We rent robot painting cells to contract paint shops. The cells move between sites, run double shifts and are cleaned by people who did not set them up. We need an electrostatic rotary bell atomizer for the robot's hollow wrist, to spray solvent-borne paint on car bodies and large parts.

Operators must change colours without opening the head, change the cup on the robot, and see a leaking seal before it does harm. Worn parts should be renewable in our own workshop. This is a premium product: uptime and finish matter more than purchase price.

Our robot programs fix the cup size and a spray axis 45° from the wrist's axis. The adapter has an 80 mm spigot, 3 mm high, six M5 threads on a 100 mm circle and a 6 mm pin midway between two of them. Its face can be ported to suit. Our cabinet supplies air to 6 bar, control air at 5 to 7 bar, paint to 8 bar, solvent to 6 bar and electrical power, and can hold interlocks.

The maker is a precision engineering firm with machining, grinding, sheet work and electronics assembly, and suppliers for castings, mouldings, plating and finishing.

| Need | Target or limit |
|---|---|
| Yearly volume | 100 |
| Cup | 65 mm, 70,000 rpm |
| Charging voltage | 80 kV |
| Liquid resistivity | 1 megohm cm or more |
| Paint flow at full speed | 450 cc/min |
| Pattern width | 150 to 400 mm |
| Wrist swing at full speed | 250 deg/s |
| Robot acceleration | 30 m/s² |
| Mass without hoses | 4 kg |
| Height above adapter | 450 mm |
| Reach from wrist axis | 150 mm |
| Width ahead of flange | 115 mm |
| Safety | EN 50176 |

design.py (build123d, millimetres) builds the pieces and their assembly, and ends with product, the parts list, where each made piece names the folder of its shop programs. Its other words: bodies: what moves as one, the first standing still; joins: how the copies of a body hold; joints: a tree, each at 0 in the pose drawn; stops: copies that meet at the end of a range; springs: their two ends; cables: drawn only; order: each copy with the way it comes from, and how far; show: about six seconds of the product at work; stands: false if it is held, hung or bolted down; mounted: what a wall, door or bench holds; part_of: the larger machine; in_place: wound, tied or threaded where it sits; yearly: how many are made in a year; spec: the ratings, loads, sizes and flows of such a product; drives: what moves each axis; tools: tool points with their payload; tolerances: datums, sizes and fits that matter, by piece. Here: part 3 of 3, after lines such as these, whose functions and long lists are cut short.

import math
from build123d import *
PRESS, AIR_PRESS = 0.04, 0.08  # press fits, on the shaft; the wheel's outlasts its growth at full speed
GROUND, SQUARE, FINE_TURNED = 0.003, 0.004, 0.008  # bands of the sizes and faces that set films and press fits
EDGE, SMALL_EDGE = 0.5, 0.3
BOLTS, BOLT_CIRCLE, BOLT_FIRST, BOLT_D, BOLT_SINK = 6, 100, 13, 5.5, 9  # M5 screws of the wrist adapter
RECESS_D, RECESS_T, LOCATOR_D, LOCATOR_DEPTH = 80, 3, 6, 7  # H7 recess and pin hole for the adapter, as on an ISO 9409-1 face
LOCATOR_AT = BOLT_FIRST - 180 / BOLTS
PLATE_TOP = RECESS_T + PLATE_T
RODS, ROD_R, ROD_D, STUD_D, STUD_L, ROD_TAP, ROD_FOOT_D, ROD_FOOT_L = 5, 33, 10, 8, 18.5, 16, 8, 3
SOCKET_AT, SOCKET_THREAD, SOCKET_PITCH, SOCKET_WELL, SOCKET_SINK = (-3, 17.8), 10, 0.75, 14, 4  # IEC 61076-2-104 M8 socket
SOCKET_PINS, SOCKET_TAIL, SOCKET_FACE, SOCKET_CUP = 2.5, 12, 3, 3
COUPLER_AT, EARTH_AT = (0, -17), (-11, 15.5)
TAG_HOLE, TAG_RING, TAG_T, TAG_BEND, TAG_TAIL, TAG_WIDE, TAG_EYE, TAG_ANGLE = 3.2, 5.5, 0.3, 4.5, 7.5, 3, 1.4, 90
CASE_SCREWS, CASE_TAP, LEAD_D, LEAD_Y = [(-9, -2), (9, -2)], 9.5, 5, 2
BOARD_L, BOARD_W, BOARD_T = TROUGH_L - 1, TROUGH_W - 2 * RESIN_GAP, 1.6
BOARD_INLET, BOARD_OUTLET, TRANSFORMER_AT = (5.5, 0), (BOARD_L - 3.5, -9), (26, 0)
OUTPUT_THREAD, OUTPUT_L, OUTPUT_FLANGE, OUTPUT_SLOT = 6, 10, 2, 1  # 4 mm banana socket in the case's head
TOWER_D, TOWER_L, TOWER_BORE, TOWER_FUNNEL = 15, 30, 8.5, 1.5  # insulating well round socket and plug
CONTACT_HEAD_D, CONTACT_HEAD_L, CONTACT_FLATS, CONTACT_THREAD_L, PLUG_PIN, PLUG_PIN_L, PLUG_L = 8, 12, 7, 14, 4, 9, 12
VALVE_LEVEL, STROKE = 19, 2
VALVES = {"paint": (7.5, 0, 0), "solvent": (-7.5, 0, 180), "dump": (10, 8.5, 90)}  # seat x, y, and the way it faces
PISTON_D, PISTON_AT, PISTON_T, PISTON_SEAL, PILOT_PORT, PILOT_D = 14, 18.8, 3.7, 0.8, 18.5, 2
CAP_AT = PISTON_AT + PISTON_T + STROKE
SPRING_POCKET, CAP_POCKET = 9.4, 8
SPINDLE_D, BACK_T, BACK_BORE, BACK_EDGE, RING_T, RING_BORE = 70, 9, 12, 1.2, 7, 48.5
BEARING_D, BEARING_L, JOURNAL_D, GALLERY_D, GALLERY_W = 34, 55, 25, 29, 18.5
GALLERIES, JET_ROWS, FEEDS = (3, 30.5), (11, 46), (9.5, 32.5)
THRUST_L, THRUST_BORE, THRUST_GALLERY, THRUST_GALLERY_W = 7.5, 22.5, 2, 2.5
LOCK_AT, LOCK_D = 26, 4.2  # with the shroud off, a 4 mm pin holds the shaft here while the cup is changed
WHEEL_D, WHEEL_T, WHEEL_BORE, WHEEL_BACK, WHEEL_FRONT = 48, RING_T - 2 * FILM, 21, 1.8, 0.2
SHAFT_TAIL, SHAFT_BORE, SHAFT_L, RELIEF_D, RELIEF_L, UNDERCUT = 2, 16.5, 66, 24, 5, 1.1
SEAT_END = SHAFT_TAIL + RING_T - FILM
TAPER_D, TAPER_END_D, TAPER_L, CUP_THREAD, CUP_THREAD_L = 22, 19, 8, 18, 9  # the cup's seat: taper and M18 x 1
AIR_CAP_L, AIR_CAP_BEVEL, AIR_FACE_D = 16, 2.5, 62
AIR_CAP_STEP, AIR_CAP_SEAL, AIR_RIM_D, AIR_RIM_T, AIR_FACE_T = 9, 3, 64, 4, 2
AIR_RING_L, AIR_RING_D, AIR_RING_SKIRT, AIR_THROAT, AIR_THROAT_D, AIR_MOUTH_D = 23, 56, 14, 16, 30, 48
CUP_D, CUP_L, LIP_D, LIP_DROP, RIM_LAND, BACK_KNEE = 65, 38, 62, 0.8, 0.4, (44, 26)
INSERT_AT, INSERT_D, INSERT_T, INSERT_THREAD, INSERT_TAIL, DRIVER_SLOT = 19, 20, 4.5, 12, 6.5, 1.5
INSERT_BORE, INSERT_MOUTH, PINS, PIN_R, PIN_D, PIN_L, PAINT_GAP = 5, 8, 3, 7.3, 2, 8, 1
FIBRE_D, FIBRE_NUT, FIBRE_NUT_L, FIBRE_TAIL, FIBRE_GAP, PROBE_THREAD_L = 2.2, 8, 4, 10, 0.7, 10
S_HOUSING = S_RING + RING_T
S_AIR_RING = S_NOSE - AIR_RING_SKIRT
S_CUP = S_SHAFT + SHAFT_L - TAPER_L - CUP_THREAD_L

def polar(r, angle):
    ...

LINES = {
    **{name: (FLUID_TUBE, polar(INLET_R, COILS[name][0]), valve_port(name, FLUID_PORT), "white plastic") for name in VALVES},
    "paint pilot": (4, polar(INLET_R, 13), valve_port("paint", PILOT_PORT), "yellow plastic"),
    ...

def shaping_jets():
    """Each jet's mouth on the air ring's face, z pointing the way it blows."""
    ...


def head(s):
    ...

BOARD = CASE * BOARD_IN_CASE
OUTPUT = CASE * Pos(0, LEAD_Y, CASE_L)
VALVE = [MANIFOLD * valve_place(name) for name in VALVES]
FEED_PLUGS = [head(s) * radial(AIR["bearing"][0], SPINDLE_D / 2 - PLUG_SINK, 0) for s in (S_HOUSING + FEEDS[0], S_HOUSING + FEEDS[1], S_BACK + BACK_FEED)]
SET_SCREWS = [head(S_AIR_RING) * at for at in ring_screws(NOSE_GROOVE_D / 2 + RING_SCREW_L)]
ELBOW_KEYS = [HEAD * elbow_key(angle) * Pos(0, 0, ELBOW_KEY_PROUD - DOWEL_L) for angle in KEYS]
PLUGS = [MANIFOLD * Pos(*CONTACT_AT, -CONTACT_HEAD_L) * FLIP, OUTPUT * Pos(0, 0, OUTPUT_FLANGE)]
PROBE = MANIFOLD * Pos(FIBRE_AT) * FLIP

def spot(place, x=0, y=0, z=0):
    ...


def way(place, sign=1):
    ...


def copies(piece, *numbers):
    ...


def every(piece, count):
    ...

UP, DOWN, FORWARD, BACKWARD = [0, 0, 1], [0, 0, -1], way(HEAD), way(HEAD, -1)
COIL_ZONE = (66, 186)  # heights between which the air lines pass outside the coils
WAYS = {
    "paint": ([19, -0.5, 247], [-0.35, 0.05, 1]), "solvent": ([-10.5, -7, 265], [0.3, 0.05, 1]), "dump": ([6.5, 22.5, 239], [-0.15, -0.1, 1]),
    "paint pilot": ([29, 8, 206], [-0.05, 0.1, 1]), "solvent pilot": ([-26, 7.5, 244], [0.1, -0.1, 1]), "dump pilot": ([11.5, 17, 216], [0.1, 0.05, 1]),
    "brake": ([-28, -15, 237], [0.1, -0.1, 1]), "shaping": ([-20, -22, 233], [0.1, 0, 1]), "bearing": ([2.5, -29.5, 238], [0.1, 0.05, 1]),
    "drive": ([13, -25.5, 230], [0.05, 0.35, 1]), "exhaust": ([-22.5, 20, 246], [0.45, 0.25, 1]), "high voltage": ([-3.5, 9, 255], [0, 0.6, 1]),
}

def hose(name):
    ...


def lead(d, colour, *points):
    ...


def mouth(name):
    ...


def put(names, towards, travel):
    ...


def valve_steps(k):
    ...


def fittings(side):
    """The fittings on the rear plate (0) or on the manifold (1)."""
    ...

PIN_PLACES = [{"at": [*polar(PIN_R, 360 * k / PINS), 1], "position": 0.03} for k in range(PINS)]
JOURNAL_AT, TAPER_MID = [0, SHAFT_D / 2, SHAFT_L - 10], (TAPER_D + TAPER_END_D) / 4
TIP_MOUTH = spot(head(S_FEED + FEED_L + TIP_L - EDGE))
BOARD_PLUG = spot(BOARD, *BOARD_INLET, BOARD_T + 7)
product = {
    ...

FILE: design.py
    # Screws in metal and the cup insert take a removable thread locker, the feed plugs thread sealant.
    # The cup's thread tightens as the turbine runs up. The plastic fittings take 0.4 N m only, those of 10 mm and more 1.5 N m.
    "joins": [
        ["Journal bearing-1", "Spindle housing-1", "press"], ["Thrust bearing-1", "Back cap-1", "press"], *[[name, "Spindle housing-1", "press"] for name in every("Spindle dowel", 2)],
        ["Turbine wheel-1", "Shaft-1", "press"], ["Reflector disc-1", "Turbine wheel-1", "glue"], ["Air cap-1", "Air ring-1", "press"],
        *[[name, other, "press"] for name in every("Deflector pin", PINS) for other in ("Cup insert-1", "Deflector-1")],
        *[[name, "Flange-1", "press"] for name in copies("Dowel", 1, 2)], *[[name, "Elbow-1", "press"] for name in copies("Dowel", 3, 4, 5)],
        ["Transformer-1", "Cascade board-1", "solder"], ["Contact plunger-1", "Feed tube-1", "press"], ["Contact spring-1", "Contact pin-1", "press"],
        ["High-voltage plug-1", "Contact pin-1", "press"], ["High-voltage plug-2", "High-voltage socket-1", "press"],  # they grip by their spring leaves, and come out by hand
    ],
    "joints": [
        {"name": "spindle", "type": "hinge", "on": "body", "moves": "rotor", "at": spot(head(S_HOUSING + LOCK_AT)), "axis": FORWARD},
        *[{"name": f"{name} valve", "type": "slide", "on": "body", "moves": f"{name} needle", "at": spot(at, z=PISTON_AT), "axis": way(at), "range": [0, STROKE]} for name, at in zip(VALVES, VALVE)],
    ],
    "stops": [{"joint": f"{name} valve", "at": at, "between": [f"Valve needle-{k}", other]} for k, name in enumerate(VALVES, 1) for at, other in ((0, f"Valve seat-{k}"), (STROKE, f"Valve cap-{k}"))],
    "springs": [{"copy": f"Valve spring-{k}", "from": [f"{name} needle", spot(at, z=PISTON_AT + PISTON_T)], "to": ["body", spot(at, z=CAP_AT + CAP_POCKET)]}
                for k, (name, at) in enumerate(zip(VALVES, VALVE), 1)],
    # Turbine: three nozzles of 3 mm2 pass 13 g of air a second at 6 bar, on blades at 22 mm radius, against 0.6 bar in the exhaust.
    # Rated is its torque at full speed, peak at rest; 500 cc of paint a minute at full speed ask 0.08 N m.
    # At full speed the wrist may swing the head at 300 deg/s (1.5 N m of gyroscopic moment on the journal), and at 500 deg/s for a moment.
    # Valves: 147 mm2 of piston at 5 and 7 bar, less the spring's 47 N; shut, the spring presses with 34 N.
    "drives": [
        {"joint": "spindle", "by": ["Nozzle ring-1", "Turbine wheel-1"], "rated": 0.09, "peak": 0.14, "speed": 70000 * 6},
        *[{"joint": f"{name} valve", "by": ["Manifold-1", f"Valve needle-{k}"], "rated": 26, "peak": 55, "speed": 100} for k, name in enumerate(VALVES, 1)],
    ],
    # Each bush is ground flush with its case after fitting, so the rotor's end play is the nozzle ring's width less the wheel's; its radial play is the journal's bore less the shaft with its chrome.
    # The tapers of shaft and cup are the datums of their pieces, and are blued against one master gauge.
    "tolerances": {
        "Flange": {"datums": [[*polar(BOLT_CIRCLE / 2, BOLT_FIRST + 15), 0], [RECESS_D / 2, 0, RECESS_T / 2]], "features": [
            {"at": [RECESS_D / 2, 0, RECESS_T / 2], "size": "H7"}, {"at": [*polar(BOLT_CIRCLE / 2, LOCATOR_AT), LOCATOR_DEPTH / 2], "size": "H7", "position": 0.05}]},
        "Back cap": {"datums": [[25, 0.5, BACK_T]], "features": [
            {"at": [25, 0.5, BACK_T], "place": GROUND, "ra": 0.4}, {"at": [BEARING_D / 2, 0, BACK_T - 1], "size": [-FINE_TURNED, FINE_TURNED]}]},
        "Thrust bearing": {"datums": [[14, 0.5, 0]], "features": [
            {"at": [14, 0.5, THRUST_L], "place": GROUND, "ra": 0.2}, {"at": [(BEARING_D + PRESS) / 2, 0, THRUST_L - 1], "size": [-FINE_TURNED, FINE_TURNED]}]},
        "Spindle housing": {"datums": [[25, 0.5, 0]], "features": [
            {"at": [25, 0.5, 0], "place": SQUARE, "ra": 0.4}, {"at": [BEARING_D / 2, 0, LOCK_AT], "size": [-FINE_TURNED, FINE_TURNED]}]},
        "Nozzle ring": {"datums": [[33.5, 0.5, 0]], "features": [{"at": [33.5, 0.5, RING_T], "place": GROUND, "ra": 0.4}]},
        "Turbine wheel": {"datums": [[14, 0.5, WHEEL_T]], "features": [{"at": [14, 0.5, 0], "place": GROUND, "ra": 0.2}, {"at": [0, 0, WHEEL_T / 2], "size": "JS5"}]},
        "Journal bearing": {"datums": [[0, JOURNAL_D / 2, BEARING_L / 4]], "features": [
            {"at": [0, JOURNAL_D / 2, BEARING_L / 4], "size": [-GROUND, GROUND], "ra": 0.2}, {"at": [14, 0.5, 0], "place": SQUARE, "ra": 0.2},
            {"at": [0, (BEARING_D + PRESS) / 2, LOCK_AT], "size": [-FINE_TURNED, FINE_TURNED]}]},
        "Shaft": {"datums": [[0, TAPER_MID, SHAFT_L - TAPER_L / 2]], "features": [
            {"at": JOURNAL_AT, "size": [-GROUND, GROUND], "position": 2 * SQUARE, "ra": 0.2}, {"at": [0, (WHEEL_BORE + PRESS) / 2, SEAT_END / 2], "size": "js5", "position": 2 * SQUARE},
            {"at": [0, JOURNAL_D / 2 - 1, SEAT_END], "place": SQUARE}]},
        "Bell cup": {"datums": [[0, TAPER_MID, CUP_THREAD_L + TAPER_L / 2]], "features": [
            {"at": [INSERT_D / 2, 0, INSERT_AT + INSERT_T / 2], "size": [-FINE_TURNED, FINE_TURNED], "position": 0.025}, {"at": [CUP_D / 2, 0, CUP_L - EDGE], "position": 0.025}]},
        "Cup insert": {"datums": [[9, 0, 0]], "features": [{"at": [(INSERT_D - PRESS / 2) / 2, 0, INSERT_T / 2], "size": [-FINE_TURNED, FINE_TURNED]}, *PIN_PLACES]},
        "Deflector": {"datums": [[9, 0, 0]], "features": PIN_PLACES},
        "Air ring": {"datums": [[20, 0, AIR_RING_SKIRT]], "features": [{"at": [(AIR_RIM_D + AIR_PRESS) / 2, 0, AIR_RING_L - AIR_FACE_T - 2], "size": "js7"}]},
        "Air cap": {"datums": [[33.5, 0, 0]], "features": [{"at": [AIR_RIM_D / 2, 0, AIR_CAP_L - AIR_FACE_T - 2], "size": "JS7"}]},
        "together": [["Spindle housing", "Journal bearing"]],
    },
    "tools": [{"on": "Bell cup-1", "at": spot(head(S_CUP + CUP_L)), "payload_kg": 0}],
    # Supplies, all from the paint cabinet through the wrist adapter; its stop button cuts voltage, paint and drive air and leaves bearing air on:
    #   24 V, 20 kHz, 1.2 A: socket pins 1 and 2, to the board's J1 and the transformer; pins 3 and 4 return the voltage and current monitors
    #   80 kV negative unloaded, 68 kV at 300 uA: the ladder, six limiting resistors that hold a short to 3.4 mA, socket, lead, contact pin and spring,
    #     the spindle's case with feed tube and air ring, and across the air film to the cup
    #   earth: wrist adapter, rear plate, tag, J1 pin 5
    #   drive air, dry and heated to 40 C, to 6 bar, 8 mm: turbine nozzles. Brake air, 1.4 bar, 6 mm: reversed nozzle. Spent air returns in a 10 mm hose
    #   bearing air, 6 bar, 6 mm: journal and thrust jets. Shaping air, to 4 bar, 8 mm: air ring
    #   pilot air, 5 to 7 bar, three of 4 mm: the pistons of the paint, solvent and dump valves
    #   paint, solvent and dump, each a coil of 1.1 m of 6 x 3 PTFE: full of liquid of 1 megohm cm they leak 145 uA together, at 74 kV;
    #     the rear plate earths the liquids, so this version is for solvent-borne paint. Speed: the probe's fibre, to the cabinet's receiver
    # The socket's pigtail and the earth wire end in one plug on J1, which isn't drawn
    "cables": [
        *[hose(name) for name in LINES],
        lead(FIBRE_D, "black plastic", ([*COUPLER_AT, PLATE_TOP + FIBRE_TAIL], UP), ([*COUPLER_AT, COIL_ZONE[1]], UP), (spot(PROBE, z=FIBRE_TAIL), FORWARD)),
        lead(1.2, "red rubber", (spot(BOARD, *BOARD_OUTLET, BOARD_T), [0, 1, 0]), ([-OUTPUT_THREAD / 2, LEAD_Y, spot(BOARD, *BOARD_OUTLET)[2]], [1, 0, 0])),
        lead(LEAD_D, "red plastic", (spot(PLUGS[1], z=PLUG_L), UP), (spot(OUTPUT, z=TOWER_L), UP), WAYS["high voltage"], (spot(PLUGS[0], z=PLUG_L), FORWARD)),
        lead(3, "grey plastic", ([*SOCKET_AT, RECESS_T + SOCKET_SINK + SOCKET_TAIL + SOCKET_CUP], UP), ([SOCKET_AT[0], SOCKET_AT[1] - 3.2, BOARD_PLUG[2] - 1.2], [0, -1, 1]),
             ([SOCKET_AT[0], SOCKET_AT[1] - 11, BOARD_PLUG[2] + 2], [0, -1, 0]), ([SOCKET_AT[0], BOARD_PLUG[1], BOARD_PLUG[2] + 2], [0, -1, 0])),
        lead(1.6, "green plastic", ([EARTH_AT[0], EARTH_AT[1] + TAG_BEND, PLATE_TOP + TAG_TAIL - 1], UP), ([-7.5, 13, BOARD_PLUG[2] + 1], [0.4, -0.9, 0.15]), ([-5, *BOARD_PLUG[1:]], [0, -1, 0])),
    ],
    # The lines and the high-voltage lead are plugged into the manifold on the bench, and go through the elbow with it. With sleeve and flange still off, the cascade goes up
    # through the coils in full view. Its greased tower takes the lead's hanging plug below the elbow's foot, and the lead, stiff in its solid polyethylene, pushes the plug home.
    # The lines are cut to length and plugged into the rear plate. Sleeve and flange close the trunk.
    "order": [
        {"put": ["Flange-1"]},
        put(copies("Dowel", 1, 2), UP, 10),
        {"group": "trunk", "steps": [
            {"put": ["Elbow-1"]}, put(every("Support rod", RODS), DOWN, 25), *[put(f"Dowel-{k}", way(at), 12) for k, at in enumerate(ELBOW_KEYS, 3)], put("Dowel-5", FORWARD, 12),
            {"group": "manifold", "steps": [
                {"put": ["Manifold-1"]}, put("Manifold seal-1", BACKWARD, 10), *[step for k in (1, 2, 3) for step in valve_steps(k)],
                put("Speed probe-1", BACKWARD, 45), put("Contact pin-1", BACKWARD, 30), put("Contact spring-1", FORWARD, 30),
                put(fittings(1), BACKWARD, 15), put("High-voltage plug-1", BACKWARD, 15),
                {"group": "feed", "steps": [{"put": ["Feed tube-1"]}, put("Contact plunger-1", FORWARD, 75)]},
                put("Feed seal-1", FORWARD, 30), put("@feed", FORWARD, 30), put(every("Holder screw", 2), FORWARD, 90),
                {"group": "tip", "steps": [{"put": ["Fluid tip-1"]}, put("Tip seal-1", BACKWARD, 8)]}, put("@tip", FORWARD, 12)]},
            put("@manifold", FORWARD, 50), put("Collar-1", FORWARD, 115),
            {"group": "supply", "steps": [
                {"put": ["Rear plate-1"]}, put(fittings(0), UP, 15), put("Fibre coupler-1", UP, 20), put("Supply socket-1", DOWN, 25), put("Earth tag-1", UP, 25), put("Earth screw-1", UP, 25),
                {"group": "cascade", "steps": [
                    {"put": ["Cascade case-1"]},
                    {"group": "board", "steps": [{"put": ["Cascade board-1"]}, put("Transformer-1", way(BOARD), 20)]},
                    put("@board", way(BOARD), 25), put(every("Board screw", 2), way(BOARD), 25), put("High-voltage socket-1", UP, TOWER_L + 15), {"put": ["Potting-1"], "in_place": "poured"}]},
                put("@cascade", UP, 35), put(every("Case screw", 2), DOWN, 20), put("High-voltage plug-2", UP, TOWER_L + 15)]},
            put("@supply", DOWN, TOWER_L + 200),
            {"group": "sleeve", "steps": [{"put": ["Body sleeve-1"]}, put("Sleeve seal-1", DOWN, 12), put("Sleeve seal-2", UP, 12)]},
            put("@sleeve", DOWN, 225)]},

        put("@trunk", UP, 85), put(every("Rod screw", RODS), DOWN, 30),
        {"group": "spindle", "steps": [
            {"put": ["Spindle housing-1"]}, put("Journal bearing-1", BACKWARD, 60), put(copies("Feed plug", 1, 2), way(FEED_PLUGS[0]), 8), put(every("Spindle dowel", 2), BACKWARD, 12),
            {"group": "rotor", "steps": [{"put": ["Turbine wheel-1"]}, put("Reflector disc-1", BACKWARD, 5), put("Shaft-1", FORWARD, 15)]},
            put("@rotor", BACKWARD, 65), put("Nozzle ring-1", BACKWARD, 25),
            {"group": "back cap", "steps": [{"put": ["Back cap-1"]}, put("Thrust bearing-1", FORWARD, 12), put("Feed plug-3", way(FEED_PLUGS[2]), 8)]},
            put("@back cap", BACKWARD, 20), put(every("Closing screw", 3), BACKWARD, 25), put(["Shroud seal-1", "Nose seal-1"], FORWARD, 30)]},
        put([*every("Large port seal", 2), *every("Small port seal", 2)], FORWARD, 90),
        put("@spindle", FORWARD, 95), put(every("Sealing washer", 3), FORWARD, 55), put(every("Mounting screw", 3), FORWARD, 95),
        {"group": "air ring", "steps": [{"put": ["Air ring-1"]}, put("Air cap-1", FORWARD, 20), put("Shroud seal-2", FORWARD, 15)]},
        put("@air ring", FORWARD, 25), *[put(f"Ring screw-{k}", way(at), 8) for k, at in enumerate(SET_SCREWS, 1)], put("Shroud-1", FORWARD, 85),
        {"group": "cup", "steps": [
            {"group": "distributor", "steps": [{"put": ["Cup insert-1"]}, put(every("Deflector pin", PINS), FORWARD, 10), put("Deflector-1", FORWARD, 6)]},
            {"put": ["Bell cup-1"]}, put("@distributor", FORWARD, 30)]},
        put("@cup", FORWARD, 30),
    ],
    "show": [
        {"move": {"spindle": 360}, "seconds": 1},
        {"move": {"spindle": 720, "paint valve": STROKE}, "seconds": 0.5, "steady": True},
        {"move": {"spindle": 2160}, "seconds": 2, "steady": True},
        {"move": {"spindle": 2520, "paint valve": 0}, "seconds": 0.5, "steady": True},
        {"move": {"spindle": 3240, "solvent valve": STROKE, "dump valve": STROKE}, "seconds": 1, "steady": True},
        {"move": {"spindle": 3600, "solvent valve": 0, "dump valve": 0}, "seconds": 1},
    ],
    "spec": {
        "grams": 3500,
        "volts": 24, "watts": 30, "rpm": 70000,
        "mates": [["Flange-1", f"PCD {BOLT_CIRCLE}"]],
        "flows": [
            {"of": "paint", "bar": 8, "in": mouth("paint"), "out": TIP_MOUTH, "open": {"paint valve": STROKE}, "shut": {"paint valve": 0}, "bore": 0.7},
            {"of": "solvent", "bar": 6, "in": mouth("solvent"), "out": TIP_MOUTH, "open": {"solvent valve": STROKE}, "shut": {"solvent valve": 0}, "bore": 0.7},
            {"of": "paint", "bar": 8, "in": mouth("paint"), "out": mouth("dump"), "open": {"dump valve": STROKE}, "shut": {"dump valve": 0}, "bore": 0.7},
            {"of": "air", "bar": 6, "in": mouth("drive"), "out": mouth("exhaust"), "bore": 1.5},
            {"of": "air", "bar": 1.4, "in": mouth("brake"), "out": mouth("exhaust"), "bore": 1.5},
            {"of": "air", "bar": 4, "in": mouth("shaping"), "out": spot(head(S_AIR_RING) * shaping_jets()[0], z=-0.5), "bore": 0.5},
            {"of": "air", "bar": 6, "in": mouth("bearing"), "out": spot(head(S_HOUSING), 0, (BEARING_D + GALLERY_D) / 4, JET_ROWS[1]), "bore": 2},
        ],
    },
}
